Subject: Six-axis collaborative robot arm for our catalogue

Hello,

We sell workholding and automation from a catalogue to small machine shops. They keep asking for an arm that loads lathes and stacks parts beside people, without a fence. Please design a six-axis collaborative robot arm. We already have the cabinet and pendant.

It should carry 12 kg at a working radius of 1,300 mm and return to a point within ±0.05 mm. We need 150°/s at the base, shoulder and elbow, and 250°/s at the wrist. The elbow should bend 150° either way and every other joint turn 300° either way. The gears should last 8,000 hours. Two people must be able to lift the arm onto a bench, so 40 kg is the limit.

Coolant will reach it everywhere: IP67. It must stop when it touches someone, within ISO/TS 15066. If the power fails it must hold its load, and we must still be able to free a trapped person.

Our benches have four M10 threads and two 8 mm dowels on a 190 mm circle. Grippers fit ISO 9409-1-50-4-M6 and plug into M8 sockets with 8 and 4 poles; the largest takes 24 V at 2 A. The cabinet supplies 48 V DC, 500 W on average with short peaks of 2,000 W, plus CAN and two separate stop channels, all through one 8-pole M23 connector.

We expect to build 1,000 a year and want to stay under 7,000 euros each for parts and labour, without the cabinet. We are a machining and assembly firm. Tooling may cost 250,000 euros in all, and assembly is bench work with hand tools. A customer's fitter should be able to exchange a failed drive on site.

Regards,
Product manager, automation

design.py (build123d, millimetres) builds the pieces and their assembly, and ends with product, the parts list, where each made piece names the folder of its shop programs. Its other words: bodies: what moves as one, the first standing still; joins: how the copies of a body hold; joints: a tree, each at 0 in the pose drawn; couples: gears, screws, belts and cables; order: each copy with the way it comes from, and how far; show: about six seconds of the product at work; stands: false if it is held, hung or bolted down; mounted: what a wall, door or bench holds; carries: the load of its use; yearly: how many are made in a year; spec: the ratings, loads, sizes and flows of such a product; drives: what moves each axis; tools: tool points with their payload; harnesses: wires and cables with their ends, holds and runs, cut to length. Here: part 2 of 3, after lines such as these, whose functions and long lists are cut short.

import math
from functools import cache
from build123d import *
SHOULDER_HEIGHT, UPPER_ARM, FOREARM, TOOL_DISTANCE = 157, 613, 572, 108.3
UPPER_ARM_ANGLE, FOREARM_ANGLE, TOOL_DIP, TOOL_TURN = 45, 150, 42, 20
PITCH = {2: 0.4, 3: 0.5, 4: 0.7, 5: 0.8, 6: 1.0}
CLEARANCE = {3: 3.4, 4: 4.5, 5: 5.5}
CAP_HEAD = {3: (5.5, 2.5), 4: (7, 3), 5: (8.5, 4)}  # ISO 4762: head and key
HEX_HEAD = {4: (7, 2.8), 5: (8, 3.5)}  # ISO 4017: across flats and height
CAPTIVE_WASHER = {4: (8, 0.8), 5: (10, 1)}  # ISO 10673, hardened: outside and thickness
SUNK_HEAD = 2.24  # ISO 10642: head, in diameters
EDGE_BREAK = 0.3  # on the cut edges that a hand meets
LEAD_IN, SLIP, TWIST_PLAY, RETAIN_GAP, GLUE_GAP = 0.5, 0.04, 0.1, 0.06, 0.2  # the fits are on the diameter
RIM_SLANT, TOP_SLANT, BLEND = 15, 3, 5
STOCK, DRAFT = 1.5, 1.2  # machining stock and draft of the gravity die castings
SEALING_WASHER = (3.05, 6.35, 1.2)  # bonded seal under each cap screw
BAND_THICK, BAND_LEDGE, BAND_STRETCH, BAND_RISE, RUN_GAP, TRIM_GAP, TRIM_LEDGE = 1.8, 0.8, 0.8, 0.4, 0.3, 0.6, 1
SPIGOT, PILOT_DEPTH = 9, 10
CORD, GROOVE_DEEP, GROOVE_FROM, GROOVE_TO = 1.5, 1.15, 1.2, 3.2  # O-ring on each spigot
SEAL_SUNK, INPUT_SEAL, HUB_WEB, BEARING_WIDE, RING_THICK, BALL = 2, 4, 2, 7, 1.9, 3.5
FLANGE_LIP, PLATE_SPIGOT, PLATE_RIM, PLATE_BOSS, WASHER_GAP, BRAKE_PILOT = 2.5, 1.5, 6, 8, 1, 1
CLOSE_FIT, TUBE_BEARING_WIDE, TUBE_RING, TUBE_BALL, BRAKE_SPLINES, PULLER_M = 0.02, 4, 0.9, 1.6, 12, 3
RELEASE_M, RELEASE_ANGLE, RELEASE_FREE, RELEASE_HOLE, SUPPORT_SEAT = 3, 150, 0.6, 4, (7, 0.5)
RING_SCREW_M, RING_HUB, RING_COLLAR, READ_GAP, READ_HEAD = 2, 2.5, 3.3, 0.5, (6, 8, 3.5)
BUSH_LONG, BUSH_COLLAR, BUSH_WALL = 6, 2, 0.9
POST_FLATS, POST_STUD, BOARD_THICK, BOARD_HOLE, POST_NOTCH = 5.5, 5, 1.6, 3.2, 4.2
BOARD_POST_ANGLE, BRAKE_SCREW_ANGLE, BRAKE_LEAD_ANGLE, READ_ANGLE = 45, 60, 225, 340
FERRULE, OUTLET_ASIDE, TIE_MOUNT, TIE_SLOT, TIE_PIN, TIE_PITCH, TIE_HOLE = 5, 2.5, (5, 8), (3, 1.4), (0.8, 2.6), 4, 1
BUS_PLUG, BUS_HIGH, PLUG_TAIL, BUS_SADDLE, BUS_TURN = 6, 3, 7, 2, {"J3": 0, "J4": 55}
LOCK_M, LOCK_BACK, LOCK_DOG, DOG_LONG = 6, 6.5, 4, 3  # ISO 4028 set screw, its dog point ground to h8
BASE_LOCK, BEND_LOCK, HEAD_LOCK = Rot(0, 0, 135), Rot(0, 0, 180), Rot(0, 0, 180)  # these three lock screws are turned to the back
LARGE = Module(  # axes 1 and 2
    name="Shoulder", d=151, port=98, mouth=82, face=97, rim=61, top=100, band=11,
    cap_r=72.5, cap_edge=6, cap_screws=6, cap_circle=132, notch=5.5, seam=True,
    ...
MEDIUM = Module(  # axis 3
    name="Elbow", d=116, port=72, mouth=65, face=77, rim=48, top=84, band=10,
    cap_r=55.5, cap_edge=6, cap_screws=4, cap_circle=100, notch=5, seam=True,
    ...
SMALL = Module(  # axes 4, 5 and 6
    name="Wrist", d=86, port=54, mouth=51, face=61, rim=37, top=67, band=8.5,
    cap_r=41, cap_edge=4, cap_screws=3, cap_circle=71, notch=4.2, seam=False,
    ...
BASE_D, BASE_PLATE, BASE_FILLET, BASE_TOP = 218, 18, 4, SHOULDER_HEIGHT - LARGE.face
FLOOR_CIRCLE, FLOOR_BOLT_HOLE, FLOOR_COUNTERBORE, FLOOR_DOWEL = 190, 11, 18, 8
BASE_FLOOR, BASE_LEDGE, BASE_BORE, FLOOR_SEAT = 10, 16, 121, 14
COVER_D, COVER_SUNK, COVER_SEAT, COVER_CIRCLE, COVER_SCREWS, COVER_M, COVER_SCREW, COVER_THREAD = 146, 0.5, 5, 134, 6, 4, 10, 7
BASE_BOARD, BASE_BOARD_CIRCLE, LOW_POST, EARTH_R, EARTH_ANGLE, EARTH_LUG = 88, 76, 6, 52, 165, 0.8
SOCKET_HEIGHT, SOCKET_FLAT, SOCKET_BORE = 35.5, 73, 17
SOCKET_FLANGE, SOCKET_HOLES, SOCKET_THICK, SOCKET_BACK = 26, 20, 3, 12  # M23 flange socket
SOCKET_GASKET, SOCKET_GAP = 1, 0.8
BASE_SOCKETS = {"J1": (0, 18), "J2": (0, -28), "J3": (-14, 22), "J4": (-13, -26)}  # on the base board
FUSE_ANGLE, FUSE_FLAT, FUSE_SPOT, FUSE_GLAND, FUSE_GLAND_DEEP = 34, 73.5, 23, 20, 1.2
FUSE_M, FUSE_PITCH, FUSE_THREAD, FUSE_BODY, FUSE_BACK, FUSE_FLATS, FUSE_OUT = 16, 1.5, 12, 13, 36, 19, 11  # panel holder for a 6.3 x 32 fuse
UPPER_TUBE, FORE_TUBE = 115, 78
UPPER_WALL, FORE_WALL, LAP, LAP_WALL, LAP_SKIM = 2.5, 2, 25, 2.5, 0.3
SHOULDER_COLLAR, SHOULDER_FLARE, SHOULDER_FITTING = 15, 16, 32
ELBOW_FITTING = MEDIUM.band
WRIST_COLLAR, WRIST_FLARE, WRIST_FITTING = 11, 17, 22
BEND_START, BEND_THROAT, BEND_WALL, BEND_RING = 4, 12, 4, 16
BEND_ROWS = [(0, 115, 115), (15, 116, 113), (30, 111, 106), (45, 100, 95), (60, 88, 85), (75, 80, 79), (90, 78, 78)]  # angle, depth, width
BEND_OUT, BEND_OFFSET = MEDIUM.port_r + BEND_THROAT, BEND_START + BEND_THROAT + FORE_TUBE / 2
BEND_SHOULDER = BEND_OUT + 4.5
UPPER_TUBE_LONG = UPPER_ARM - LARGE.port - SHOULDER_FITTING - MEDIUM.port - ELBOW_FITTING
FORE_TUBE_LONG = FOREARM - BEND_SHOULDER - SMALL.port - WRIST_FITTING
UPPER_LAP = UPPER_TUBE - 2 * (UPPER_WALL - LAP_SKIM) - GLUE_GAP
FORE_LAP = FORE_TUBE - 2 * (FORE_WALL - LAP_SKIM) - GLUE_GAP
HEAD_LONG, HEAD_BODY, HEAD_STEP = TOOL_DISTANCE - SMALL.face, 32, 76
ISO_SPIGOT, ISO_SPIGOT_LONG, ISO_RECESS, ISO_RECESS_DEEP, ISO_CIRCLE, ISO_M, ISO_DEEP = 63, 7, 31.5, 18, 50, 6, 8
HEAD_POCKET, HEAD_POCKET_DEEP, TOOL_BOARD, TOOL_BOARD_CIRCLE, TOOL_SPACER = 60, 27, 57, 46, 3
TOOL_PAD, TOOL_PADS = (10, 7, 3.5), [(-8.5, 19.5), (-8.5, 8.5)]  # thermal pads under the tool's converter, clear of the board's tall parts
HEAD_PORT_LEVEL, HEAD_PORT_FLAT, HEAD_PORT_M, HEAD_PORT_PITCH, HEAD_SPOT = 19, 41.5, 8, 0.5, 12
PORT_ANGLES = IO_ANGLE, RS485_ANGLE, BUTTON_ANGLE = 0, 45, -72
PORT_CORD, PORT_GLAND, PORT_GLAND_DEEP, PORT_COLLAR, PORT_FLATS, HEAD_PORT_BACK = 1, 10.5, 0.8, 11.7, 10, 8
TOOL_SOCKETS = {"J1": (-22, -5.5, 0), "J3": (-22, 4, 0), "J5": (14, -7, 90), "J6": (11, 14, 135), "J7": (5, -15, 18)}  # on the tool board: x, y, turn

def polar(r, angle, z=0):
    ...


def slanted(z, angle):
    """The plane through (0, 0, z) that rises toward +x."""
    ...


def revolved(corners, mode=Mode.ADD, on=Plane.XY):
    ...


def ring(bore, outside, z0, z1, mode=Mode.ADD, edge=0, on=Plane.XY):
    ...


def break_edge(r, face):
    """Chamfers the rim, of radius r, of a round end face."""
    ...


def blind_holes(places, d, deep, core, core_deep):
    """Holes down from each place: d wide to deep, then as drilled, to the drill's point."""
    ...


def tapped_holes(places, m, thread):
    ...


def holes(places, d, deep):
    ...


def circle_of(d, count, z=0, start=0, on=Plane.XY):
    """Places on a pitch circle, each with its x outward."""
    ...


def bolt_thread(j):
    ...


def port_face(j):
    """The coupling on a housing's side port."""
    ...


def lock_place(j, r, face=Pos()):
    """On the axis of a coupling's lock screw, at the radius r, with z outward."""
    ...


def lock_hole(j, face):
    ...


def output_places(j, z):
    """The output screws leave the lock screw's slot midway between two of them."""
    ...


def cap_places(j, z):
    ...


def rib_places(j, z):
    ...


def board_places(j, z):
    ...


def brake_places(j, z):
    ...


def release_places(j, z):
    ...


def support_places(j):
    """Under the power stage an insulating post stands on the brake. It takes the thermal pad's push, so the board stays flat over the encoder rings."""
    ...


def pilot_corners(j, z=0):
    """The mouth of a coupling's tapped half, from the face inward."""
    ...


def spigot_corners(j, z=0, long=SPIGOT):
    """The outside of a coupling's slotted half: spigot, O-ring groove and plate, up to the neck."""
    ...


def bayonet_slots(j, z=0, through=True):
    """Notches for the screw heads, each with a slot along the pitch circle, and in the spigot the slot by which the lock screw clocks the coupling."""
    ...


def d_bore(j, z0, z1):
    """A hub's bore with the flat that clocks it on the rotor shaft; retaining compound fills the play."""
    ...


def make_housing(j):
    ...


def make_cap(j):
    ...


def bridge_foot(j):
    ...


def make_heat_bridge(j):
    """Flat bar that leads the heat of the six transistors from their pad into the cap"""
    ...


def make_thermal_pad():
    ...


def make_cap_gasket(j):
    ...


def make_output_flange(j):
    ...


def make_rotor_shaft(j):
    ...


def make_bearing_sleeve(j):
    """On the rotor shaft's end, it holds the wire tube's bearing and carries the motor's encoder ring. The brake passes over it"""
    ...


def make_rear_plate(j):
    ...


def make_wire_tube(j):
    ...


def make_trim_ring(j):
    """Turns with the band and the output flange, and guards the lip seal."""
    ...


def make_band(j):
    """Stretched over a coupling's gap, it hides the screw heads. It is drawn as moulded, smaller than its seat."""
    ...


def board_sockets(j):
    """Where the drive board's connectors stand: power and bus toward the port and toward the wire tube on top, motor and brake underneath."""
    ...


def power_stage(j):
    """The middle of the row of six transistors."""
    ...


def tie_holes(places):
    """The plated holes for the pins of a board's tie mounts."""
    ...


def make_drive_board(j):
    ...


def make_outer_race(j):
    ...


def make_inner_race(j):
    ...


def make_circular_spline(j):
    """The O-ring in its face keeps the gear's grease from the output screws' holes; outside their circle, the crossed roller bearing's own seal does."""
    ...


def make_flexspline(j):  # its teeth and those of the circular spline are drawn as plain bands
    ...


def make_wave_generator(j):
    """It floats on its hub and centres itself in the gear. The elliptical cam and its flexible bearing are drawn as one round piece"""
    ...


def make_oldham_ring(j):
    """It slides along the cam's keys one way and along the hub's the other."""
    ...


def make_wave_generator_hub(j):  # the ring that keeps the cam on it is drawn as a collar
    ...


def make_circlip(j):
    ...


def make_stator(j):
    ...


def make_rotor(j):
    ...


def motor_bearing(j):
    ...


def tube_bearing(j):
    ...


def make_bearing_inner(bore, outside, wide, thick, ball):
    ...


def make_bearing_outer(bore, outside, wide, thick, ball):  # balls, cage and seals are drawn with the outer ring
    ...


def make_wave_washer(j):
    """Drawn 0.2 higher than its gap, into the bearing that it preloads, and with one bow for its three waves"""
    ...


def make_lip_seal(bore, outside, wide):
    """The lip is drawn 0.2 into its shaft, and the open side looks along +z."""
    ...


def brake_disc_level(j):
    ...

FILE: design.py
def make_brake(j):
    """Friction plate, armature and magnet body of a spring-applied brake."""
    disc = brake_disc_level(j)
    with BuildPart() as brake:
        ring(j.hub_bore + 9, j.brake_d, j.brake_foot, j.brake_back, edge=0.3)
        ring(0, j.bearing_d, j.brake_foot, j.brake_foot + BRAKE_PILOT + 0.3, Mode.SUBTRACT)
        chamfer([e for e in brake.edges().filter_by(GeomType.CIRCLE).group_by(Axis.Z)[0] if e.radius < j.bearing_d / 2 + 1], 0.3)
        ring(0, j.brake_circle - 2 * j.small_m - 1, disc - 0.1, disc + 1.6, Mode.SUBTRACT)
        ring(j.brake_d - 2, j.brake_d + 1, disc - 0.1, disc + 1.6, Mode.SUBTRACT)
        holes(brake_places(j, j.brake_top), 2 * j.small_m + 1.5, j.brake_top - j.brake_seat)
        holes(brake_places(j, j.brake_seat), CLEARANCE[j.small_m], j.brake_high)
        if j.release_screw:
            holes(release_places(j, j.brake_back), RELEASE_M, release_depth(j))
        if j.heat_bridge:
            holes([place * Pos(0, 0, SUPPORT_SEAT[1]) for place in support_places(j)], *SUPPORT_SEAT)
            holes(support_places(j), 3, POST_THREAD)
    return brake.part


def release_depth(j):
    return j.brake_back - brake_disc_level(j) - 1.6


def release_screws(j):
    """The hand release. The two heads stand clear of the magnet body; run in with the cap screws' key, through the board, they draw the armature off the disc."""
    return release_places(j, j.brake_back + RELEASE_FREE)


def brake_spline(j, play):
    with BuildSketch(Plane.XY.offset(j.brake_foot + 2), mode=Mode.PRIVATE) as spline:
        Circle((j.hub_bore + 5 + play) / 2)
        with PolarLocations(j.hub_bore / 2 + 2.5, BRAKE_SPLINES):
            Rectangle(2.5 + play, j.hub_bore / 6 + play)
    return spline.sketch


def make_brake_hub(j):
    with BuildPart() as hub:
        ring(0, j.hub_bore + 5, j.brake_foot, j.brake_foot + 2)
        extrude(brake_spline(j, 0), j.sleeve_foot - j.brake_foot - 2)
        d_bore(j, j.brake_foot, j.sleeve_foot)
    return hub.part


def make_brake_disc(j):
    """It floats on the hub's splines, and comes off with the brake."""
    with BuildPart() as disc:
        ring(0, j.brake_circle - 2 * j.small_m - 2, brake_disc_level(j), brake_disc_level(j) + 1.5)
        extrude(brake_spline(j, SLIP), j.brake_high, mode=Mode.SUBTRACT)
    return disc.part


def ring_screw_places(bore, z):
    """The two set screws in an encoder ring's hub."""
    return [Rot(0, 0, angle) * Pos(bore / 2 + RING_HUB, 0, z) * Rot(0, 90, 0) for angle in (180, 270)]


def motor_ring_screws(j):
    return ring_screw_places(j.ring_seat - SLIP, j.brake_top + 1.5)


def output_ring_screws(j):
    return ring_screw_places(j.tube_seat - CLOSE_FIT, j.tube_end - 1.7)


def make_motor_code_ring(j):
    bore, inner, outer, web = j.ring_seat / 2, j.motor_track - 3.5, j.motor_track + 2.5, j.sleeve_top - 1.2
    with BuildPart() as code:
        revolved([(bore, j.brake_top, "C", 0.2), (bore + RING_HUB, j.brake_top), (bore + RING_HUB, web), (outer, web),
                  (outer, j.code_face), (inner, j.code_face), (inner, j.sleeve_top), (bore, j.sleeve_top)])
        holes([p * Pos(0, 0, 0.5) for p in motor_ring_screws(j)], RING_SCREW_M, RING_HUB + 1)
    return code.part


def make_output_code_ring(j):
    """It stops on the inner ring of the tube's bearing, so that both code faces lie level."""
    bore, outer, relief = j.tube_seat / 2, j.output_track + 3, j.sleeve_top + 0.7
    with BuildPart() as code:
        revolved([(bore, j.sleeve_top, "C", 0.2), (bore + TUBE_RING, j.sleeve_top), (bore + TUBE_RING, relief), (outer, relief), (outer, j.code_face),
                  (bore + RING_HUB, j.code_face), (bore + RING_HUB, j.tube_end), (bore, j.tube_end)])
        holes([p * Pos(0, 0, 0.5) for p in output_ring_screws(j)], RING_SCREW_M, RING_HUB + 1)
    return code.part


def make_read_head():
    with BuildPart() as head:
        Box(*READ_HEAD, align=(Align.CENTER, Align.CENTER, Align.MAX))
    return head.part


def make_wire_bush(j):
    r, bore = (j.tube_bore - RETAIN_GAP) / 2, j.tube_bore / 2 - BUSH_WALL
    with BuildPart() as bush:
        revolved([(bore, -BUSH_LONG, "C", 0.3), (r, -BUSH_LONG, "C", 0.3), (r, 0), (j.tube_d / 2, 0), (j.tube_d / 2, BUSH_COLLAR, "R", 0.5), (bore, BUSH_COLLAR, "R", 1.5)])
    return bush.part


def make_tie_mount(high, pins=True):
    """A saddle that brings a cable tie to the height of a terminal's or plug's wires. On a board its two pins are soldered into plated holes."""
    with BuildPart() as mount:
        with BuildSketch(Plane.XZ):
            Rectangle(TIE_MOUNT[0], high, align=(Align.CENTER, Align.MIN))
            Rectangle(*TIE_SLOT, align=(Align.CENTER, Align.MIN), mode=Mode.SUBTRACT)
        extrude(amount=TIE_MOUNT[1] / 2, both=True)
        fillet(mount.edges().filter_by(Axis.Y).group_by(Axis.Z)[-1], 1.5 if pins else 0.6)
        if pins:
            with Locations(*circle_of(TIE_PITCH, 2)):
                Cylinder(TIE_PIN[0] / 2, TIE_PIN[1], align=(Align.CENTER, Align.CENTER, Align.MAX))
    return mount.part


def make_o_ring(j):
    with BuildPart() as cord:
        Torus(j.pilot / 2 - GROOVE_DEEP + CORD / 2, CORD / 2)
    return cord.part


# ================================================================ fasteners
def shank(m, long):
    revolved([(0, 0), (m / 2, 0), (m / 2, -long, "C", 0.12 * m), (0, -long)])


def key_socket(flats, top, deep):
    with BuildSketch(Plane.XY.offset(top), mode=Mode.PRIVATE) as socket:
        RegularPolygon(flats / 2, 6, major_radius=False)
    extrude(socket.sketch, -deep, mode=Mode.SUBTRACT)


@cache
def make_socket_screw(m, long):
    with BuildPart() as screw:
        shank(m, long)
        revolved([(0, 0), (CAP_HEAD[m][0] / 2, 0), (CAP_HEAD[m][0] / 2, m, "C", 0.1 * m), (0, m)])
        key_socket(CAP_HEAD[m][1], m, 0.55 * m)
    return screw.part


@cache
def make_hexagon_screw(m, long):  # drawn in one with its captive washer
    washer, thick = CAPTIVE_WASHER[m]
    with BuildPart() as screw:
        shank(m, long - thick)
        ring(0, washer, 0, thick)
        with BuildSketch(Plane.XY.offset(thick)):
            RegularPolygon(HEX_HEAD[m][0] / 2, 6, major_radius=False)
        extrude(amount=HEX_HEAD[m][1])
    return screw.part


def make_countersunk_screw(m, long):
    with BuildPart() as screw:
        shank(m, long)
        revolved([(0, 0), (SUNK_HEAD * m / 2, 0), (0, -SUNK_HEAD * m / 2)])
        key_socket(CAP_HEAD[m - 1][1], 0, 0.45 * m)
    return screw.part


def make_sealing_washer():
    with BuildPart() as washer:
        ring(*SEALING_WASHER[:2], 0, SEALING_WASHER[2])
    return washer.part


def make_set_screw(m, long):
    with BuildPart() as screw:
        shank(m, long)
        key_socket(m / 2, 0, m / 2)
    return screw.part


def make_lock_screw(long):
    with BuildPart() as screw:
        shank(LOCK_M, long - DOG_LONG)
        revolved([(0, 0), (LOCK_DOG / 2, 0), (LOCK_DOG / 2, -long, "C", 0.3), (0, -long)])
        key_socket(LOCK_M / 2, 0, LOCK_M / 2)
    return screw.part


def post_thread(long):
    return min(long - 0.5, 8)


@cache
def make_post(long):
    """Hexagonal spacer, M3 male and female."""
    with BuildPart() as post:
        shank(3, POST_STUD)
        with BuildSketch():
            RegularPolygon(POST_FLATS / 2, 6, major_radius=False, rotation=30)
        extrude(amount=long)
        holes([Pos(0, 0, long)], 3, post_thread(long))
    return post.part


# ================================================================ base
SOCKET_SEAT = Plane((0, SOCKET_FLAT, SOCKET_HEIGHT), (1, 0, 0), (0, 1, 0))
FUSE_SEAT = Plane(polar(FUSE_FLAT, FUSE_ANGLE, SOCKET_HEIGHT), (0, 0, 1), polar(1, FUSE_ANGLE))
EARTH_SEAT = Pos(polar(EARTH_R, EARTH_ANGLE, BASE_LEDGE))
SOCKET_THREAD, POST_THREAD = 5.5, POST_STUD + 1


def socket_places(z, on=SOCKET_SEAT):
    return circle_of(SOCKET_HOLES * math.sqrt(2), 4, z, 45, on)


def base_board_places(z):
    return circle_of(BASE_BOARD_CIRCLE, 4, z, 45)


def cover_places(z):
    """The bottom cover's screws, which go in from below."""
    return [place * Rot(180, 0, 0) for place in circle_of(COVER_CIRCLE, COVER_SCREWS, z)]


def jacking_places():
    """Two threads over the base's seat, outside the O-ring: screws run into them push the cover out."""
    return [place * Rot(180, 0, 0) for place in circle_of(COVER_CIRCLE, 2, COVER_SUNK, 90)]


def base_cover_section():
    spigot = [(r, COVER_SEAT - z, *corner) for r, z, *corner in spigot_corners(MEDIUM, long=BASE_FLOOR - COVER_SEAT)[:6]]
    return [(0, BASE_FLOOR), *spigot, (COVER_D / 2, COVER_SEAT, "C", LEAD_IN), (COVER_D / 2, COVER_SUNK, "C", LEAD_IN), (0, COVER_SUNK)]


def make_base_cover():
    """It carries the base board, which comes out downward with it"""
    with BuildPart() as cover:
        revolved(base_cover_section())
        tapped_holes(base_board_places(BASE_FLOOR), 3, POST_THREAD)
        holes(jacking_places(), COVER_M, COVER_SEAT)
        with Locations(*cover_places(COVER_SUNK)):
            CounterSinkHole(CLEARANCE[COVER_M] / 2, SUNK_HEAD * COVER_M / 2, COVER_SEAT, 90)
    return cover.part


def base_section():
    recess, hatch = COVER_D / 2 + 0.3, MEDIUM.pilot / 2
    return [(hatch, BASE_LEDGE), (hatch, COVER_SEAT, "C", LEAD_IN), (recess, COVER_SEAT), (recess, 0, "C", LEAD_IN),
            (BASE_D / 2, 0, "C", LEAD_IN), (BASE_D / 2, BASE_PLATE, "C", 1), (LARGE.port_r, BASE_PLATE, "R", BASE_FILLET),
            (LARGE.port_r, BASE_TOP, "C", EDGE_BREAK), *pilot_corners(LARGE, BASE_TOP), (BASE_BORE / 2, BASE_TOP - PILOT_DEPTH), (BASE_BORE / 2, BASE_LEDGE, "R", 3)]


def floor_bolt_places():
    return circle_of(FLOOR_CIRCLE, 4, BASE_PLATE, 45)


def make_base():
    with BuildPart() as base:
        revolved(base_section())
        with Locations(*floor_bolt_places()):
            CounterBoreHole(FLOOR_BOLT_HOLE / 2, FLOOR_COUNTERBORE / 2, BASE_PLATE - FLOOR_SEAT, BASE_PLATE)
            Cone(FLOOR_COUNTERBORE / 2, FLOOR_COUNTERBORE / 2 + EDGE_BREAK, EDGE_BREAK, align=(Align.CENTER, Align.CENTER, Align.MAX), mode=Mode.SUBTRACT)
        with Locations(*circle_of(FLOOR_CIRCLE, 2, BASE_PLATE)):
            CounterSinkHole(FLOOR_DOWEL / 2, FLOOR_DOWEL / 2 + LEAD_IN, BASE_PLATE, 90)
        tapped_holes(circle_of(LARGE.bolt_circle, LARGE.bolts, BASE_TOP), LARGE.bolt_m, bolt_thread(LARGE))
        lock_hole(LARGE, Pos(0, 0, BASE_TOP) * BASE_LOCK)
        tapped_holes(cover_places(COVER_SEAT), COVER_M, COVER_THREAD)
        tapped_holes([EARTH_SEAT], 4, POST_THREAD + 0.5)
        with BuildSketch(SOCKET_SEAT):  # seat of the socket
            Rectangle(2 * SOCKET_FLANGE, SOCKET_FLANGE + 1)
        extrude(amount=5, mode=Mode.SUBTRACT)
        holes([SOCKET_SEAT.location], SOCKET_BORE, 16)
        tapped_holes(socket_places(0), 3, SOCKET_THREAD)
        holes([FUSE_SEAT.offset(2).location], FUSE_SPOT, 2)  # seat of the fuse holder
        holes([FUSE_SEAT.location], FUSE_GLAND, FUSE_GLAND_DEEP)
        holes([FUSE_SEAT.location], FUSE_M, FUSE_FLAT - BASE_BORE / 2 + 2)
    return base.part


def make_fuse_holder():
    """The main fuse is changed from outside, with the arm bolted down. The holder is drawn in one with its fuse and slotted cap"""
    with BuildPart() as holder:
        shank(FUSE_M, FUSE_THREAD)
        revolved([(0, -FUSE_BACK), (FUSE_BODY / 2, -FUSE_BACK, "C", 1), (FUSE_BODY / 2, 0), (FUSE_SPOT / 2 - 0.3, 0), (FUSE_SPOT / 2 - 0.3, 1.5),
                  (FUSE_M / 2, 1.5), (FUSE_M / 2, FUSE_OUT, "R", 1), (0, FUSE_OUT)])
        with BuildSketch():
            RegularPolygon(FUSE_FLATS / 2, 6, major_radius=False)
        extrude(amount=5)
        with Locations((0, 0, FUSE_OUT)):
            Box(FUSE_BODY - 2, 1.6, 3, mode=Mode.SUBTRACT)
    return holder.part


def socket_flange():
    with BuildSketch(mode=Mode.PRIVATE) as flange:
        RectangleRounded(SOCKET_FLANGE, SOCKET_FLANGE, 3)
        with Locations(*socket_places(0, Plane.XY)):
            Circle(1.6, mode=Mode.SUBTRACT)
    return flange.sketch


def make_base_socket():
    with BuildPart() as socket:
        extrude(socket_flange(), SOCKET_THICK)
        revolved([(0, -SOCKET_BACK), (SOCKET_BORE / 2 - 0.2, -SOCKET_BACK, "C", LEAD_IN), (SOCKET_BORE / 2 - 0.2, 1), (10.5, 1), (10.5, 12), (11.2, 12),
                  (11.2, 22, "C", LEAD_IN), (9.5, 22), (9.5, 10), (0, 10)])
        for pin, start in ((2, 0), (1, 45)):  # four power and four signal pins
            with Locations(*circle_of(11, 4, 10, start)):
                Cylinder(pin / 2, 8, align=(Align.CENTER, Align.CENTER, Align.MIN))
    return socket.part


def make_socket_gasket():
    with BuildPart() as gasket:
        extrude(socket_flange(), SOCKET_GASKET)
        Hole(SOCKET_BORE / 2)
    return gasket.part


def make_base_board():
    with BuildPart() as board:
        with BuildSketch():
            Circle(BASE_BOARD / 2)
            with Locations(*base_board_places(0)):
                Circle(BOARD_HOLE / 2, mode=Mode.SUBTRACT)
        extrude(amount=BOARD_THICK)
        tie_holes([BASE_TIE, BASE_BUS_TIE])
    return board.part


# ================================================================ tube links
def fitting_corners(j):
    """The slotted half of a coupling on a tube's fitting, with the ledge under the band."""
    return [*spigot_corners(j), (j.neck_r, j.band - BAND_LEDGE), (j.plate_r, j.band - BAND_LEDGE), (j.plate_r, j.band)]


def lap_corners(d, z):
    """The sleeve that is bonded into a tube, from its shoulder at z round to its bore."""
    return [(d / 2, z), (d / 2, z + LAP, "C", 1), (d / 2 - LAP_WALL, z + LAP, "C", LEAD_IN)]


def shoulder_fitting_section():
    j, bore = LARGE, LARGE.pilot / 2 - 5
    return [(bore, -SPIGOT, "C", LEAD_IN), *fitting_corners(j), (j.port_r, j.band, "C", EDGE_BREAK), (j.port_r, SHOULDER_COLLAR, "R", 1.2), (UPPER_TUBE / 2, SHOULDER_COLLAR, "R", SHOULDER_FLARE),
            (UPPER_TUBE / 2, SHOULDER_FITTING), *lap_corners(UPPER_LAP, SHOULDER_FITTING), (UPPER_LAP / 2 - LAP_WALL, SHOULDER_FITTING - 6), (bore, j.band)]


def elbow_fitting_section():
    j, bore = MEDIUM, MEDIUM.pilot / 2 - 5
    return [(bore, -SPIGOT, "C", LEAD_IN), *fitting_corners(j), *lap_corners(UPPER_LAP, ELBOW_FITTING), (UPPER_LAP / 2 - LAP_WALL, j.band + 9), (bore, j.band + 3)]


def wrist_fitting_section():
    j, bore = SMALL, SMALL.pilot / 2 - 4.5
    return [(bore, -SPIGOT, "C", LEAD_IN), *fitting_corners(j), (j.port_r, j.band, "C", EDGE_BREAK), (j.port_r, WRIST_COLLAR, "R", 3), (FORE_TUBE / 2, WRIST_FLARE, "R", 12),
            (FORE_TUBE / 2, WRIST_FITTING), *lap_corners(FORE_LAP, WRIST_FITTING), (FORE_LAP / 2 - LAP_WALL, WRIST_FLARE), (bore, WRIST_COLLAR)]


def make_shoulder_fitting():
    with BuildPart() as fitting:
        revolved(shoulder_fitting_section())
        bayonet_slots(LARGE)
    return fitting.part


def make_elbow_fitting():
    with BuildPart() as fitting:
        revolved(elbow_fitting_section())
        bayonet_slots(MEDIUM)
    return fitting.part


def make_wrist_fitting():
    with BuildPart() as fitting:
        revolved(wrist_fitting_section())
        bayonet_slots(SMALL)
    return fitting.part


def tube_section(d, wall, long):
    """Drawn tube, skimmed at both ends for the bonded laps. Against a fitting's shoulder the glue fills the broken edge."""
    r, bore, seat, deep = d / 2, d / 2 - wall, d / 2 - wall + LAP_SKIM, LAP + 1
    return [(seat, 0, "C", LEAD_IN), (r, 0, "C", EDGE_BREAK), (r, long, "C", EDGE_BREAK), (seat, long, "C", LEAD_IN), (seat, long - deep), (bore, long - deep - 1), (bore, deep + 1), (seat, deep)]


def make_upper_arm_tube():
    with BuildPart() as tube:
        revolved(tube_section(UPPER_TUBE, UPPER_WALL, UPPER_TUBE_LONG))
    return tube.part


def make_forearm_tube():
    with BuildPart() as tube:
        revolved(tube_section(FORE_TUBE, FORE_WALL, FORE_TUBE_LONG))
    return tube.part


BEND_END = Plane((BEND_SHOULDER, 0, -BEND_OFFSET), (0, 0, 1), (1, 0, 0))
BEND_FACE_D, BEND_END_D, BEND_BORE = 2 * MEDIUM.port_r + 0.2, FORE_TUBE + 0.2, FORE_LAP - 8


@cache
def bend_body(wall):
    """The bend's sections fan out about its throat, from the elbow's face to the forearm's tube."""
    throat = Vector(BEND_OUT, 0, -BEND_START)
    with BuildPart() as body:
        for angle, deep, wide in BEND_ROWS:
            inward = Vector(1, 0, 0).rotate(Axis.Y, -angle)
            with BuildSketch(Plane(throat - inward * (BEND_THROAT + deep / 2), inward, inward.cross(Vector(0, 1, 0)))):
                with BuildLine():
                    Spline([((deep / 2 - wall) * p.X, (wide / 2 - wall) * p.Y) for p in (polar(1, 15 * k) for k in range(24))], periodic=True)
                make_face()
        loft()
    return body.part


def bend_skin(stock=0):
    """The outside of the forearm bend; as cast it has stock on the face and on the lap."""
    with BuildPart() as skin:
        add(bend_body(0))
        ring(0, BEND_FACE_D, -BEND_START, stock)
        ring(0, BEND_END_D, BEND_OUT - BEND_SHOULDER, stock, on=BEND_END)
        revolved([(0, 0), (FORE_LAP / 2 + stock, 0), (FORE_LAP / 2 + stock, LAP + stock, "C", LEAD_IN), (0, LAP + stock)], on=BEND_END)
    return skin.part


def bend_room(past):
    """The bend's sand core, which runs past both mouths"""
    mouth = MEDIUM.pilot / 2 - STOCK
    with BuildPart() as room:
        add(bend_body(BEND_WALL))
        revolved([(mouth, 0), (MEDIUM.r + 4, 0), (MEDIUM.r + 4, -BEND_RING - 2), (mouth, -BEND_RING)], Mode.SUBTRACT)
        revolved([(BEND_BORE / 2, 0), (FORE_TUBE / 2, 0), (FORE_TUBE / 2, -14), (BEND_BORE / 2, -6)], Mode.SUBTRACT, BEND_END)
        ring(0, 2 * mouth, -BEND_START - 1, past)
        ring(0, BEND_BORE, -5.5, LAP + past, on=BEND_END)
    return room.part


def make_forearm_bend():
    j = MEDIUM
    with BuildPart() as bend:
        add(bend_skin())
        add(bend_room(1), mode=Mode.SUBTRACT)
        revolved([(0, 1), (j.port_r, 1), (j.port_r, 0), *pilot_corners(j), (0, -PILOT_DEPTH)], Mode.SUBTRACT)
        break_edge(BEND_FACE_D / 2, Plane.XY)
        tapped_holes(circle_of(j.bolt_circle, j.bolts), j.bolt_m, bolt_thread(j))
        lock_hole(j, BEND_LOCK)
    return bend.part


# ================================================================ tool head
TOOL_BOARD_THREAD = 4.5
TOOL_FACE = Plane((0, 0, -HEAD_LONG), (1, 0, 0), (0, 0, -1))


def head_port(angle):
    """The spot face of a socket or of the button."""
    return Plane(polar(HEAD_PORT_FLAT, angle, -HEAD_PORT_LEVEL), (0, 0, 1), polar(1, angle))


def tool_board_places(z):
    return circle_of(TOOL_BOARD_CIRCLE, 2, z, 145)


def tool_head_section():
    step = -HEAD_LONG + ISO_SPIGOT_LONG
    return [(0, -HEAD_LONG + ISO_RECESS_DEEP), (ISO_RECESS / 2, -HEAD_LONG + ISO_RECESS_DEEP), (ISO_RECESS / 2, -HEAD_LONG, "C", LEAD_IN),
            (ISO_SPIGOT / 2, -HEAD_LONG, "C", LEAD_IN), (ISO_SPIGOT / 2, step), (HEAD_STEP / 2, step, "C", 1), (HEAD_STEP / 2, -HEAD_BODY),
            (SMALL.port_r, -HEAD_BODY, "C", 1.5), (SMALL.port_r, 0, "C", EDGE_BREAK), *pilot_corners(SMALL), (HEAD_POCKET / 2, -PILOT_DEPTH),
            (HEAD_POCKET / 2, -HEAD_POCKET_DEEP, "R", 1), (0, -HEAD_POCKET_DEEP)]


def make_tool_head():
    with BuildPart() as head:
        revolved(tool_head_section())
        tapped_holes(circle_of(SMALL.bolt_circle, SMALL.bolts), SMALL.bolt_m, bolt_thread(SMALL))
        lock_hole(SMALL, HEAD_LOCK)
        tapped_holes(circle_of(ISO_CIRCLE, 4, 0, 45, TOOL_FACE), ISO_M, ISO_DEEP)
        blind_holes(circle_of(ISO_CIRCLE, 1, on=TOOL_FACE), ISO_M, ISO_DEEP, ISO_M - 0.2, ISO_DEEP + 1)
        tapped_holes(tool_board_places(-HEAD_POCKET_DEEP), 3, TOOL_BOARD_THREAD)
        for angle in PORT_ANGLES:
            holes([head_port(angle).location], PORT_GLAND, PORT_GLAND_DEEP)
            holes([head_port(angle).offset(2).location], HEAD_SPOT, 2)
            holes([head_port(angle).location], HEAD_PORT_M, HEAD_PORT_FLAT - HEAD_POCKET / 2 + 2)
    return head.part

def port_collar(high):
    """Thread, collar and spanner flats of a panel socket or button."""
    shank(HEAD_PORT_M, HEAD_PORT_BACK)
    ring(0, PORT_COLLAR, 0, 0.6)
    with BuildSketch(mode=Mode.PRIVATE) as flats:
        RegularPolygon(PORT_FLATS / 2, 6, major_radius=False)
    extrude(flats.sketch, high)


def make_port_o_ring(bore, thick):
    with BuildPart() as cord:
        Torus((bore + thick) / 2, thick / 2)
    return cord.part


def make_tool_socket(pins):
    with BuildPart() as socket:
        port_collar(2.5)
        revolved([(0, 0), (4, 0), (4, 9, "C", 0.4), (2.9, 9), (2.9, 3), (0, 3)])
        with Locations(*circle_of(3.4, pins, 3)):
            Cylinder(0.35, 4.5, align=(Align.CENTER, Align.CENTER, Align.MIN))
    return socket.part


def make_button():
    with BuildPart() as button:
        port_collar(2)
        revolved([(0, 0), (3, 0), (3, 3, "R", 0.6), (0, 3)])
    return button.part


def make_spacer():
    with BuildPart() as spacer:
        ring(BOARD_HOLE, 6, 0, TOOL_SPACER)
    return spacer.part


def make_tool_thermal_pad():
    """It leads the heat of the tool's converter from the board into the head's floor"""
    with BuildPart() as pad:
        Box(*TOOL_PAD, align=(Align.CENTER, Align.CENTER, Align.MIN))
    return pad.part


def make_tool_board():
    with BuildPart() as board:
        with BuildSketch():
            Circle(TOOL_BOARD / 2)
            with Locations(*tool_board_places(0)):
                Circle(BOARD_HOLE / 2, mode=Mode.SUBTRACT)
        extrude(amount=BOARD_THICK)
        tie_holes([TOOL_TIE, TOOL_BUS_TIE])
    return board.part


# ================================================================ where the modules and couplings stand
X, Y, Z = Vector(1, 0, 0), Vector(0, 1, 0), Vector(0, 0, 1)
UPPER_WAY, FORE_WAY = X.rotate(Axis.Y, -UPPER_ARM_ANGLE), X.rotate(Axis.Y, -FOREARM_ANGLE)
WRIST_STEP = SMALL.port + SMALL.face
FRAME_1 = Plane(Z * SHOULDER_HEIGHT, -Y, Z)
FRAME_2 = Plane(FRAME_1.origin - Y * (LARGE.port + LARGE.face), UPPER_WAY, -Y)
FRAME_3 = Plane(FRAME_2.origin + UPPER_WAY * UPPER_ARM, -UPPER_WAY, -Y)
FRAME_4 = Plane(FRAME_3.origin + Y * (MEDIUM.face + BEND_OFFSET) + FORE_WAY * FOREARM, -FORE_WAY, Y)
FRAME_5 = Plane(FRAME_4.origin - Y * WRIST_STEP, Y, X)
FRAME_6 = Plane(FRAME_5.origin - X * WRIST_STEP, X, Y.rotate(Axis.X, TOOL_DIP))


class Unit:
    """A numbered place where one set of a module size's pieces stands."""

    def __init__(self, j, number, place):
        self.j, self.number, self.place, self.frame = j, number, place, Plane(place)

    def copies(self, *kinds):
        j = self.j
        count = {"coupling screw": j.bolts, "gear screw": j.gear_screws, "output screw": j.out_screws, "plate screw": j.ribs, "cap post": j.cap_screws,
                 "cap screw": j.cap_screws, "sealing washer": j.cap_screws, "brake screw": 3, "release screw": 2, "board post": 3, "board screw": 3,
                 "bearing inner": 2, "bearing outer": 2, "read head": 3, "wire bush": 2, "tie mount": 2, "bus tie mount": 2, "motor ring screw": 2, "output ring screw": 2}
        return [f"{j.name} {kind}-{(self.number - 1) * count.get(kind, 1) + k + 1}" for kind in kinds for k in range(count.get(kind, 1))]

    def __getitem__(self, kind):
        return self.copies(kind)[0]

    def at(self, *point):
        return [round(v, 4) for v in self.frame.from_local_coords(Vector(*point))]

    def way(self, *direction):
        return [round(v, 7) for v in self.frame.from_local_coords(Vector(*direction)) - self.frame.origin]


class Coupling(Unit):
    """A bayonet between a tapped and a slotted half; lock turns the lock screw, and the slotted half with it."""

    def __init__(self, j, number, place, body, tapped, slotted, lock=Rot()):
        super().__init__(j, number, place)
        self.body, self.tapped, self.slotted, self.locked = body, tapped, slotted, place * lock


class Drive(Unit):
    """A joint module: body carries its housing, and its output flange is the slotted half of coupling."""

    def __init__(self, name, j, number, frame, body, coupling):
        super().__init__(j, number, frame.location)
        self.name, self.body, self.coupling, self.rotor = name, body, coupling, f"{name} rotor"
        self.output = coupling.locked * Pos(0, 0, j.face)


BASE_FACE = Coupling(LARGE, 1, Pos(0, 0, BASE_TOP), "base", "Base-1", "Shoulder output flange-1", BASE_LOCK)
PORT_1 = Coupling(LARGE, 2, FRAME_1.location * port_face(LARGE).location, "turret", "Shoulder housing-1", "Shoulder output flange-2")
PORT_2 = Coupling(LARGE, 3, FRAME_2.location * port_face(LARGE).location, "upper arm", "Shoulder housing-2", "Shoulder fitting-1")
PORT_3 = Coupling(MEDIUM, 1, FRAME_3.location * port_face(MEDIUM).location, "upper arm", "Elbow housing-1", "Elbow fitting-1")
BEND_FACE = Coupling(MEDIUM, 2, Plane(FRAME_3.origin + Y * MEDIUM.face, FORE_WAY, -Y).location, "forearm", "Forearm bend-1", "Elbow output flange-1", BEND_LOCK)
PORT_4 = Coupling(SMALL, 1, FRAME_4.location * port_face(SMALL).location, "forearm", "Wrist housing-1", "Wrist fitting-1")
PORT_5 = Coupling(SMALL, 2, FRAME_5.location * port_face(SMALL).location, "wrist link 1", "Wrist housing-2", "Wrist output flange-1")
PORT_6 = Coupling(SMALL, 3, FRAME_6.location * port_face(SMALL).location, "wrist link 2", "Wrist housing-3", "Wrist output flange-2")
HEAD_FACE = Coupling(SMALL, 4, FRAME_6.location * Pos(0, 0, -SMALL.face) * Rot(0, 0, TOOL_TURN - 90), "tool", "Tool head-1", "Wrist output flange-3", HEAD_LOCK)
COUPLINGS = [BASE_FACE, PORT_1, PORT_2, PORT_3, BEND_FACE, PORT_4, PORT_5, PORT_6, HEAD_FACE]
DRIVES = J1, J2, J3, J4, J5, J6 = [
    Drive("waist", LARGE, 1, FRAME_1, "turret", BASE_FACE), Drive("shoulder", LARGE, 2, FRAME_2, "upper arm", PORT_1),
    Drive("elbow", MEDIUM, 1, FRAME_3, "upper arm", BEND_FACE), Drive("wrist 1", SMALL, 1, FRAME_4, "forearm", PORT_5),
    Drive("wrist 2", SMALL, 2, FRAME_5, "wrist link 1", PORT_6), Drive("wrist 3", SMALL, 3, FRAME_6, "wrist link 2", HEAD_FACE)]
BOARD_SCREW, CAP_SCREW = 6, 8
BASE_BOARD_LEVEL, TOOL_BOARD_LEVEL = BASE_FLOOR + LOW_POST, -HEAD_POCKET_DEEP + TOOL_SPACER


def housed(j, piece, places=(Pos(),)):
    """Copies in each module of size j."""
    return [drive.place * place * piece for drive in DRIVES if drive.j is j for place in places]


def on_output(j, piece, places=(Pos(),)):
    """Copies that are turned with each module's output flange."""
    return [drive.output * place * piece for drive in DRIVES if drive.j is j for place in places]


def coupled(j, piece, places=(Pos(),)):
    """Copies at each coupling of size j."""
    return [coupling.place * place * piece for coupling in COUPLINGS if coupling.j is j for place in places]


def levels(*heights):
    return [Pos(0, 0, z) for z in heights]


def locks(j):
    """The lock screw of each coupling of size j, run in until its shoulder meets the spigot."""
    screw = make_lock_screw(j.lock_long)
    return [lock_place(j, (j.pilot - TWIST_PLAY) / 2 + j.lock_long - DOG_LONG, c.locked) * screw for c in COUPLINGS if c.j is j]


def read_head_places(j):
    """The output ring is read on two opposite sides, and the mean of the two cancels its run-out."""
    return [Rot(0, 0, READ_ANGLE + turn) * Pos(r, 0, j.board) for r, turn in ((j.output_track, 0), (j.motor_track, 0), (j.output_track, 180))]


def bridge_places(j):
    return [Pos(*power_stage(j), bridge_foot(j))]


def tie_reach(j):
    return Pos(j.tie_from, 0, BOARD_THICK)


def tie_places(j):
    return [Pos(*board_sockets(j)[ref], j.board) * tie_reach(j) for ref in ("J1", "J2")]


def bus_tie(x, y, turn, level):
    return Pos(x, y, level + BOARD_THICK) * Rot(0, 0, turn) * Pos(BUS_PLUG + PLUG_TAIL, 0, 0)


def bus_tie_places(j):
    return [bus_tie(*board_sockets(j)[ref], turn, j.board) for ref, turn in BUS_TURN.items()]


BASE_TIE = Pos(*BASE_SOCKETS["J2"], BASE_BOARD_LEVEL) * Rot(0, 0, 90) * tie_reach(LARGE)
BASE_BUS_TIE = bus_tie(*BASE_SOCKETS["J4"], 90, BASE_BOARD_LEVEL)
TOOL_TIE = Pos(*TOOL_SOCKETS["J1"][:2], TOOL_BOARD_LEVEL) * tie_reach(SMALL)
TOOL_BUS_TIE = bus_tie(*TOOL_SOCKETS["J3"], TOOL_BOARD_LEVEL)
BEND_TIES = [BEND_END.location * Rot(0, 0, angle) * Pos(math.sqrt(BEND_BORE ** 2 - TIE_MOUNT[1] ** 2) / 2, 0, LAP / 2) * Rot(0, -90, 0) for angle in (-80, -100)]


def bush_places(j):
    return [Pos(0, 0, j.tube_foot) * Rot(180, 0, 0), Pos(0, 0, j.tube_end)]


if __name__ == "__main__":
    L, M, S = LARGE, MEDIUM, SMALL
    assembly = Compound(children=[
        Pos() * make_base(),  # Base-1
        Pos() * make_base_cover(),  # Base cover-1
        Pos(0, 0, COVER_SEAT + (GROOVE_FROM + GROOVE_TO) / 2) * make_o_ring(M),  # Base cover O ring-1
        *[place * make_countersunk_screw(COVER_M, COVER_SCREW) for place in cover_places(COVER_SUNK)],  # Base cover screw
        *[place * make_post(LOW_POST) for place in base_board_places(BASE_FLOOR)],  # Base board post
        Pos(0, 0, BASE_BOARD_LEVEL) * make_base_board(),  # Base board-1
        BASE_TIE * make_tie_mount(L.saddle),  # Base tie mount-1
        BASE_BUS_TIE * make_tie_mount(BUS_SADDLE),  # Base bus tie mount-1
        *[place * make_socket_screw(3, BOARD_SCREW) for place in base_board_places(BASE_BOARD_LEVEL + BOARD_THICK)],  # Base board screw
        SOCKET_SEAT.location * make_socket_gasket(),  # Socket gasket-1
        SOCKET_SEAT.offset(SOCKET_GAP).location * make_base_socket(),  # Base socket-1
        *[place * make_socket_screw(3, CAP_SCREW) for place in socket_places(SOCKET_GAP + SOCKET_THICK)],  # Socket screw
        EARTH_SEAT * Pos(0, 0, EARTH_LUG) * make_socket_screw(4, BOARD_SCREW),  # Earth screw-1
        FUSE_SEAT.offset(-FUSE_GLAND_DEEP / 2).location * make_port_o_ring(FUSE_M, CORD),  # Fuse holder O ring-1
        FUSE_SEAT.location * make_fuse_holder(),  # Fuse holder-1

        *housed(L, make_housing(L)),  # Shoulder housing
        *housed(L, make_stator(L)),  # Shoulder stator
        *housed(L, make_lip_seal(L.journal, L.input_seal_d, INPUT_SEAL), [Pos(0, 0, L.input_seal + INPUT_SEAL) * Rot(180, 0, 0)]),  # Shoulder input seal
        *housed(L, make_rotor_shaft(L)),  # Shoulder rotor shaft
        *housed(L, make_rotor(L)),  # Shoulder rotor
        *housed(L, make_bearing_inner(*motor_bearing(L)), levels(L.front_bearing, L.rear_bearing)),  # Shoulder bearing inner
        *housed(L, make_bearing_outer(*motor_bearing(L)), levels(L.front_bearing, L.rear_bearing)),  # Shoulder bearing outer
        *housed(L, make_wave_washer(L), levels(L.rear_bearing + BEARING_WIDE)),  # Shoulder wave washer
        *housed(L, make_rear_plate(L)),  # Shoulder rear plate
        *housed(L, make_socket_screw(L.small_m, L.rear_screw), rib_places(L, L.post_foot)),  # Shoulder plate screw
        *housed(L, make_flexspline(L)),  # Shoulder flexspline
        *housed(L, make_outer_race(L)),  # Shoulder outer race
        *on_output(L, make_inner_race(L)),  # Shoulder inner race
        *on_output(L, make_circular_spline(L)),  # Shoulder circular spline
        *on_output(L, make_port_o_ring(*L.flange_ring), levels(L.flange_ring_level)),  # Shoulder flange O ring
        *housed(L, make_wave_generator(L)),  # Shoulder wave generator
        *housed(L, make_oldham_ring(L)),  # Shoulder Oldham ring
        *housed(L, make_wave_generator_hub(L)),  # Shoulder wave generator hub
        *housed(L, make_circlip(L)),  # Shoulder circlip
        *housed(L, Rot(180, 0, 0) * make_socket_screw(L.gear_m, L.gear_screw), circle_of(L.gear_circle, L.gear_screws, L.race_face)),  # Shoulder gear screw
        *housed(L, make_lip_seal(L.seal_in, L.seal_out, L.seal_wide), levels(L.seal_floor - L.seal_wide)),  # Shoulder output seal
        *on_output(L, make_trim_ring(L)),  # Shoulder trim ring
        *on_output(L, make_output_flange(L)),  # Shoulder output flange
        *on_output(L, Rot(180, 0, 0) * make_socket_screw(L.gear_m, L.out_screw), output_places(L, L.web)),  # Shoulder output screw
        *on_output(L, make_lip_seal(L.nose_d, L.nose_seal_d, INPUT_SEAL), levels(L.nose)),  # Shoulder nose seal
        *on_output(L, make_wire_tube(L)),  # Shoulder wire tube
        *on_output(L, make_wire_bush(L), bush_places(L)),  # Shoulder wire bush
        *housed(L, make_brake(L)),  # Shoulder brake
        *housed(L, make_brake_disc(L)),  # Shoulder brake disc
        *housed(L, make_brake_hub(L)),  # Shoulder brake hub
        *housed(L, make_socket_screw(RELEASE_M, L.release_screw), release_screws(L)),  # Shoulder release screw
        *housed(L, make_socket_screw(L.small_m, L.brake_screw), brake_places(L, L.brake_seat)),  # Shoulder brake screw
        *housed(L, make_bearing_sleeve(L)),  # Shoulder bearing sleeve
        *on_output(L, make_bearing_inner(*tube_bearing(L)), levels(L.brake_top)),  # Shoulder tube bearing inner
        *housed(L, make_bearing_outer(*tube_bearing(L)), levels(L.brake_top)),  # Shoulder tube bearing outer
        *housed(L, make_motor_code_ring(L)),  # Shoulder motor encoder ring
        *housed(L, make_set_screw(RING_SCREW_M, RING_HUB), motor_ring_screws(L)),  # Shoulder motor ring screw
        *on_output(L, make_output_code_ring(L)),  # Shoulder output encoder ring
        *on_output(L, make_set_screw(RING_SCREW_M, RING_HUB), output_ring_screws(L)),  # Shoulder output ring screw
        *housed(L, make_read_head(), read_head_places(L)),  # Shoulder read head
        *housed(L, make_post(L.board_post), board_places(L, L.post_foot)),  # Shoulder board post
        *housed(L, make_post(L.board - L.support_foot), support_places(L)),  # Shoulder board support
        *housed(L, make_drive_board(L), levels(L.board)),  # Shoulder drive board
        *housed(L, make_tie_mount(L.saddle), tie_places(L)),  # Shoulder tie mount
        *housed(L, make_tie_mount(BUS_SADDLE), bus_tie_places(L)),  # Shoulder bus tie mount
        *housed(L, make_socket_screw(3, BOARD_SCREW), board_places(L, L.board + BOARD_THICK)),  # Shoulder board screw
        *housed(L, make_post(L.cap_post), cap_places(L, L.post_foot)),  # Shoulder cap post
        *housed(L, make_cap_gasket(L), [slanted(L.rim, RIM_SLANT).location]),  # Shoulder cap gasket
        *housed(L, make_cap(L)),  # Shoulder cap
        *housed(L, make_sealing_washer(), cap_places(L, L.cap_seat)),  # Shoulder sealing washer
        *housed(L, make_socket_screw(3, CAP_SCREW), cap_places(L, L.cap_seat + SEALING_WASHER[2])),  # Shoulder cap screw
        *housed(L, make_heat_bridge(L), bridge_places(L)),  # Shoulder heat bridge
        *housed(L, make_thermal_pad(), bridge_places(L)),  # Shoulder thermal pad
        *coupled(L, make_hexagon_screw(L.bolt_m, L.bolt_long), circle_of(L.bolt_circle, L.bolts, L.plate)),  # Shoulder coupling screw
        *locks(L),  # Shoulder lock screw
        *coupled(L, make_o_ring(L), levels(-(GROOVE_FROM + GROOVE_TO) / 2)),  # Shoulder O ring
        *coupled(L, make_band(L)),  # Shoulder band

        *housed(M, make_housing(M)),  # Elbow housing
        *housed(M, make_stator(M)),  # Elbow stator
        *housed(M, make_lip_seal(M.journal, M.input_seal_d, INPUT_SEAL), [Pos(0, 0, M.input_seal + INPUT_SEAL) * Rot(180, 0, 0)]),  # Elbow input seal
        *housed(M, make_rotor_shaft(M)),  # Elbow rotor shaft
        *housed(M, make_rotor(M)),  # Elbow rotor
        *housed(M, make_bearing_inner(*motor_bearing(M)), levels(M.front_bearing, M.rear_bearing)),  # Elbow bearing inner
        *housed(M, make_bearing_outer(*motor_bearing(M)), levels(M.front_bearing, M.rear_bearing)),  # Elbow bearing outer
        *housed(M, make_wave_washer(M), levels(M.rear_bearing + BEARING_WIDE)),  # Elbow wave washer
        *housed(M, make_rear_plate(M)),  # Elbow rear plate
        *housed(M, make_socket_screw(M.small_m, M.rear_screw), rib_places(M, M.post_foot)),  # Elbow plate screw
        *housed(M, make_flexspline(M)),  # Elbow flexspline
        *housed(M, make_outer_race(M)),  # Elbow outer race
        *on_output(M, make_inner_race(M)),  # Elbow inner race
        *on_output(M, make_circular_spline(M)),  # Elbow circular spline
        *on_output(M, make_port_o_ring(*M.flange_ring), levels(M.flange_ring_level)),  # Elbow flange O ring
        *housed(M, make_wave_generator(M)),  # Elbow wave generator
        *housed(M, make_oldham_ring(M)),  # Elbow Oldham ring
        *housed(M, make_wave_generator_hub(M)),  # Elbow wave generator hub
        *housed(M, make_circlip(M)),  # Elbow circlip
        *housed(M, Rot(180, 0, 0) * make_socket_screw(M.gear_m, M.gear_screw), circle_of(M.gear_circle, M.gear_screws, M.race_face)),  # Elbow gear screw
        *housed(M, make_lip_seal(M.seal_in, M.seal_out, M.seal_wide), levels(M.seal_floor - M.seal_wide)),  # Elbow output seal
        *on_output(M, make_trim_ring(M)),  # Elbow trim ring
        *on_output(M, make_output_flange(M)),  # Elbow output flange
        *on_output(M, Rot(180, 0, 0) * make_socket_screw(M.gear_m, M.out_screw), output_places(M, M.web)),  # Elbow output screw
        *on_output(M, make_lip_seal(M.nose_d, M.nose_seal_d, INPUT_SEAL), levels(M.nose)),  # Elbow nose seal
        *on_output(M, make_wire_tube(M)),  # Elbow wire tube
        *on_output(M, make_wire_bush(M), bush_places(M)),  # Elbow wire bush
        *housed(M, make_brake(M)),  # Elbow brake
        *housed(M, make_brake_disc(M)),  # Elbow brake disc
        *housed(M, make_brake_hub(M)),  # Elbow brake hub
        *housed(M, make_socket_screw(RELEASE_M, M.release_screw), release_screws(M)),  # Elbow release screw
        *housed(M, make_socket_screw(M.small_m, M.brake_screw), brake_places(M, M.brake_seat)),  # Elbow brake screw
        *housed(M, make_bearing_sleeve(M)),  # Elbow bearing sleeve
        *on_output(M, make_bearing_inner(*tube_bearing(M)), levels(M.brake_top)),  # Elbow tube bearing inner
        *housed(M, make_bearing_outer(*tube_bearing(M)), levels(M.brake_top)),  # Elbow tube bearing outer
        *housed(M, make_motor_code_ring(M)),  # Elbow motor encoder ring
        *housed(M, make_set_screw(RING_SCREW_M, RING_HUB), motor_ring_screws(M)),  # Elbow motor ring screw
        *on_output(M, make_output_code_ring(M)),  # Elbow output encoder ring
        *on_output(M, make_set_screw(RING_SCREW_M, RING_HUB), output_ring_screws(M)),  # Elbow output ring screw
        *housed(M, make_read_head(), read_head_places(M)),  # Elbow read head
        *housed(M, make_post(M.board_post), board_places(M, M.post_foot)),  # Elbow board post
        *housed(M, make_post(M.board - M.support_foot), support_places(M)),  # Elbow board support
        *housed(M, make_drive_board(M), levels(M.board)),  # Elbow drive board
        *housed(M, make_tie_mount(M.saddle), tie_places(M)),  # Elbow tie mount
        *housed(M, make_tie_mount(BUS_SADDLE), bus_tie_places(M)),  # Elbow bus tie mount
        *housed(M, make_socket_screw(3, BOARD_SCREW), board_places(M, M.board + BOARD_THICK)),  # Elbow board screw
        *housed(M, make_post(M.cap_post), cap_places(M, M.post_foot)),  # Elbow cap post
        *housed(M, make_cap_gasket(M), [slanted(M.rim, RIM_SLANT).location]),  # Elbow cap gasket
        *housed(M, make_cap(M)),  # Elbow cap
        *housed(M, make_sealing_washer(), cap_places(M, M.cap_seat)),  # Elbow sealing washer
        *housed(M, make_socket_screw(3, CAP_SCREW), cap_places(M, M.cap_seat + SEALING_WASHER[2])),  # Elbow cap screw
        *housed(M, make_heat_bridge(M), bridge_places(M)),  # Elbow heat bridge
        *housed(M, make_thermal_pad(), bridge_places(M)),  # Elbow thermal pad
        *coupled(M, make_hexagon_screw(M.bolt_m, M.bolt_long), circle_of(M.bolt_circle, M.bolts, M.plate)),  # Elbow coupling screw
        *locks(M),  # Elbow lock screw
        *coupled(M, make_o_ring(M), levels(-(GROOVE_FROM + GROOVE_TO) / 2)),  # Elbow O ring
        *coupled(M, make_band(M)),  # Elbow band

        *housed(S, make_housing(S)),  # Wrist housing
        *housed(S, make_stator(S)),  # Wrist stator
        *housed(S, make_lip_seal(S.journal, S.input_seal_d, INPUT_SEAL), [Pos(0, 0, S.input_seal + INPUT_SEAL) * Rot(180, 0, 0)]),  # Wrist input seal
        *housed(S, make_rotor_shaft(S)),  # Wrist rotor shaft
        *housed(S, make_rotor(S)),  # Wrist rotor
        *housed(S, make_bearing_inner(*motor_bearing(S)), levels(S.front_bearing, S.rear_bearing)),  # Wrist bearing inner
        *housed(S, make_bearing_outer(*motor_bearing(S)), levels(S.front_bearing, S.rear_bearing)),  # Wrist bearing outer
        *housed(S, make_wave_washer(S), levels(S.rear_bearing + BEARING_WIDE)),  # Wrist wave washer
        *housed(S, make_rear_plate(S)),  # Wrist rear plate
        *housed(S, make_socket_screw(S.small_m, S.rear_screw), rib_places(S, S.post_foot)),  # Wrist plate screw
        *housed(S, make_flexspline(S)),  # Wrist flexspline
        *housed(S, make_outer_race(S)),  # Wrist outer race
        *on_output(S, make_inner_race(S)),  # Wrist inner race
        *on_output(S, make_circular_spline(S)),  # Wrist circular spline
        *on_output(S, make_port_o_ring(*S.flange_ring), levels(S.flange_ring_level)),  # Wrist flange O ring
        *housed(S, make_wave_generator(S)),  # Wrist wave generator
        *housed(S, make_oldham_ring(S)),  # Wrist Oldham ring
        *housed(S, make_wave_generator_hub(S)),  # Wrist wave generator hub
        *housed(S, make_circlip(S)),  # Wrist circlip
        *housed(S, Rot(180, 0, 0) * make_socket_screw(S.gear_m, S.gear_screw), circle_of(S.gear_circle, S.gear_screws, S.race_face)),  # Wrist gear screw
        *housed(S, make_lip_seal(S.seal_in, S.seal_out, S.seal_wide), levels(S.seal_floor - S.seal_wide)),  # Wrist output seal
        *on_output(S, make_trim_ring(S)),  # Wrist trim ring
        *on_output(S, make_output_flange(S)),  # Wrist output flange
        *on_output(S, Rot(180, 0, 0) * make_socket_screw(S.gear_m, S.out_screw), output_places(S, S.web)),  # Wrist output screw
        *on_output(S, make_lip_seal(S.nose_d, S.nose_seal_d, INPUT_SEAL), levels(S.nose)),  # Wrist nose seal
        *on_output(S, make_wire_tube(S)),  # Wrist wire tube
        *on_output(S, make_wire_bush(S), bush_places(S)),  # Wrist wire bush
        *housed(S, make_brake(S)),  # Wrist brake
        *housed(S, make_brake_disc(S)),  # Wrist brake disc
        *housed(S, make_brake_hub(S)),  # Wrist brake hub
        *housed(S, make_socket_screw(S.small_m, S.brake_screw), brake_places(S, S.brake_seat)),  # Wrist brake screw
        *housed(S, make_bearing_sleeve(S)),  # Wrist bearing sleeve
        *on_output(S, make_bearing_inner(*tube_bearing(S)), levels(S.brake_top)),  # Wrist tube bearing inner
        *housed(S, make_bearing_outer(*tube_bearing(S)), levels(S.brake_top)),  # Wrist tube bearing outer
        *housed(S, make_motor_code_ring(S)),  # Wrist motor encoder ring
        *housed(S, make_set_screw(RING_SCREW_M, RING_HUB), motor_ring_screws(S)),  # Wrist motor ring screw
        *on_output(S, make_output_code_ring(S)),  # Wrist output encoder ring
        *on_output(S, make_set_screw(RING_SCREW_M, RING_HUB), output_ring_screws(S)),  # Wrist output ring screw
        *housed(S, make_read_head(), read_head_places(S)),  # Wrist read head
        *housed(S, make_post(S.board_post), board_places(S, S.post_foot)),  # Wrist board post
        *housed(S, make_drive_board(S), levels(S.board)),  # Wrist drive board
        *housed(S, make_tie_mount(S.saddle), tie_places(S)),  # Wrist tie mount
        *housed(S, make_tie_mount(BUS_SADDLE), bus_tie_places(S)),  # Wrist bus tie mount
        *housed(S, make_socket_screw(3, BOARD_SCREW), board_places(S, S.board + BOARD_THICK)),  # Wrist board screw
        *housed(S, make_post(S.cap_post), cap_places(S, S.post_foot)),  # Wrist cap post
        *housed(S, make_cap_gasket(S), [slanted(S.rim, RIM_SLANT).location]),  # Wrist cap gasket
        *housed(S, make_cap(S)),  # Wrist cap
        *housed(S, make_sealing_washer(), cap_places(S, S.cap_seat)),  # Wrist sealing washer
        *housed(S, make_socket_screw(3, CAP_SCREW), cap_places(S, S.cap_seat + SEALING_WASHER[2])),  # Wrist cap screw
        *coupled(S, make_hexagon_screw(S.bolt_m, S.bolt_long), circle_of(S.bolt_circle, S.bolts, S.plate)),  # Wrist coupling screw
        *locks(S),  # Wrist lock screw
        *coupled(S, make_o_ring(S), levels(-(GROOVE_FROM + GROOVE_TO) / 2)),  # Wrist O ring
        *coupled(S, make_band(S)),  # Wrist band

        PORT_2.place * make_shoulder_fitting(),  # Shoulder fitting-1
        PORT_2.place * Pos(0, 0, SHOULDER_FITTING) * make_upper_arm_tube(),  # Upper arm tube-1
        PORT_3.place * make_elbow_fitting(),  # Elbow fitting-1
        BEND_FACE.place * make_forearm_bend(),  # Forearm bend-1
        *[BEND_FACE.place * place * make_tie_mount(BUS_SADDLE, pins=False) for place in BEND_TIES],  # Forearm tie mount
        PORT_4.place * Pos(0, 0, WRIST_FITTING) * make_forearm_tube(),  # Forearm tube-1
        PORT_4.place * make_wrist_fitting(),  # Wrist fitting-1

        HEAD_FACE.place * make_tool_head(),  # Tool head-1
        *[HEAD_FACE.place * place * make_spacer() for place in tool_board_places(-HEAD_POCKET_DEEP)],  # Tool board spacer
        *[HEAD_FACE.place * Pos(x, y, -HEAD_POCKET_DEEP) * make_tool_thermal_pad() for x, y in TOOL_PADS],  # Tool thermal pad
        HEAD_FACE.place * Pos(0, 0, TOOL_BOARD_LEVEL) * make_tool_board(),  # Tool board-1
        HEAD_FACE.place * TOOL_TIE * make_tie_mount(S.saddle),  # Tool tie mount-1
        HEAD_FACE.place * TOOL_BUS_TIE * make_tie_mount(BUS_SADDLE),  # Tool bus tie mount-1
        *[HEAD_FACE.place * place * make_socket_screw(3, CAP_SCREW) for place in tool_board_places(TOOL_BOARD_LEVEL + BOARD_THICK)],  # Tool board screw
        *[HEAD_FACE.place * head_port(angle).offset(-PORT_GLAND_DEEP / 2).location * make_port_o_ring(HEAD_PORT_M, PORT_CORD) for angle in PORT_ANGLES],  # Tool port O ring
        HEAD_FACE.place * head_port(IO_ANGLE).location * make_tool_socket(8),  # Tool IO socket-1
        HEAD_FACE.place * head_port(RS485_ANGLE).location * make_tool_socket(4),  # Tool RS485 socket-1
        HEAD_FACE.place * head_port(BUTTON_ANGLE).location * make_button(),  # Guiding button-1
    ])


# ================================================================ the product's tables
ORANGE, BLACK, SILVER = "#f7913e paint", "#28292b paint", "aluminium"
WROUGHT, CAST = "aluminium 6061-T6", "aluminium A356"  # the castings are heat-treated to T6 before they are machined


def made(name, material, finish):
    return {name: {"folder": name.lower().replace(" ", "_"), "material": material, "finish": finish}}


def bought(name, material, grams, finish="steel", **more):
    return {"bought": name, "material": material, "grams": grams, "finish": finish, **more}


def thread(male, m, start, end, pitch=None):
    return {"male": male, "d": m, "pitch": pitch or PITCH[m], "from": list(start), "to": list(end)}


def screw(m, long, finish="blackened steel"):
    return {"bought": f"ISO4762 M{m}x{long}", "finish": finish}


def post(long):
    return bought(f"hexagonal spacer M3 x {long}, male and female", "brass", round(0.2 * long, 1), "nickel",
                  threads=[thread(True, 3, (0, 0, 0), (0, 0, -POST_STUD)), thread(False, 3, (0, 0, long), (0, 0, long - post_thread(long)))])


def head_unit(name, grams):
    return bought(name, "brass", grams, "chrome", threads=[thread(True, HEAD_PORT_M, (0, 0, 0), (0, 0, -HEAD_PORT_BACK), HEAD_PORT_PITCH)])


def tie_mount(high):
    return bought("solder-in cable tie bridge {} x {} x {}, nylon-coated, two tinned pins".format(*TIE_MOUNT, high), "brass", 0.3, "white plastic")


def tapped(places, m, deep):
    return [thread(False, m, p.position, (p * Pos(0, 0, -deep)).position) for p in places]
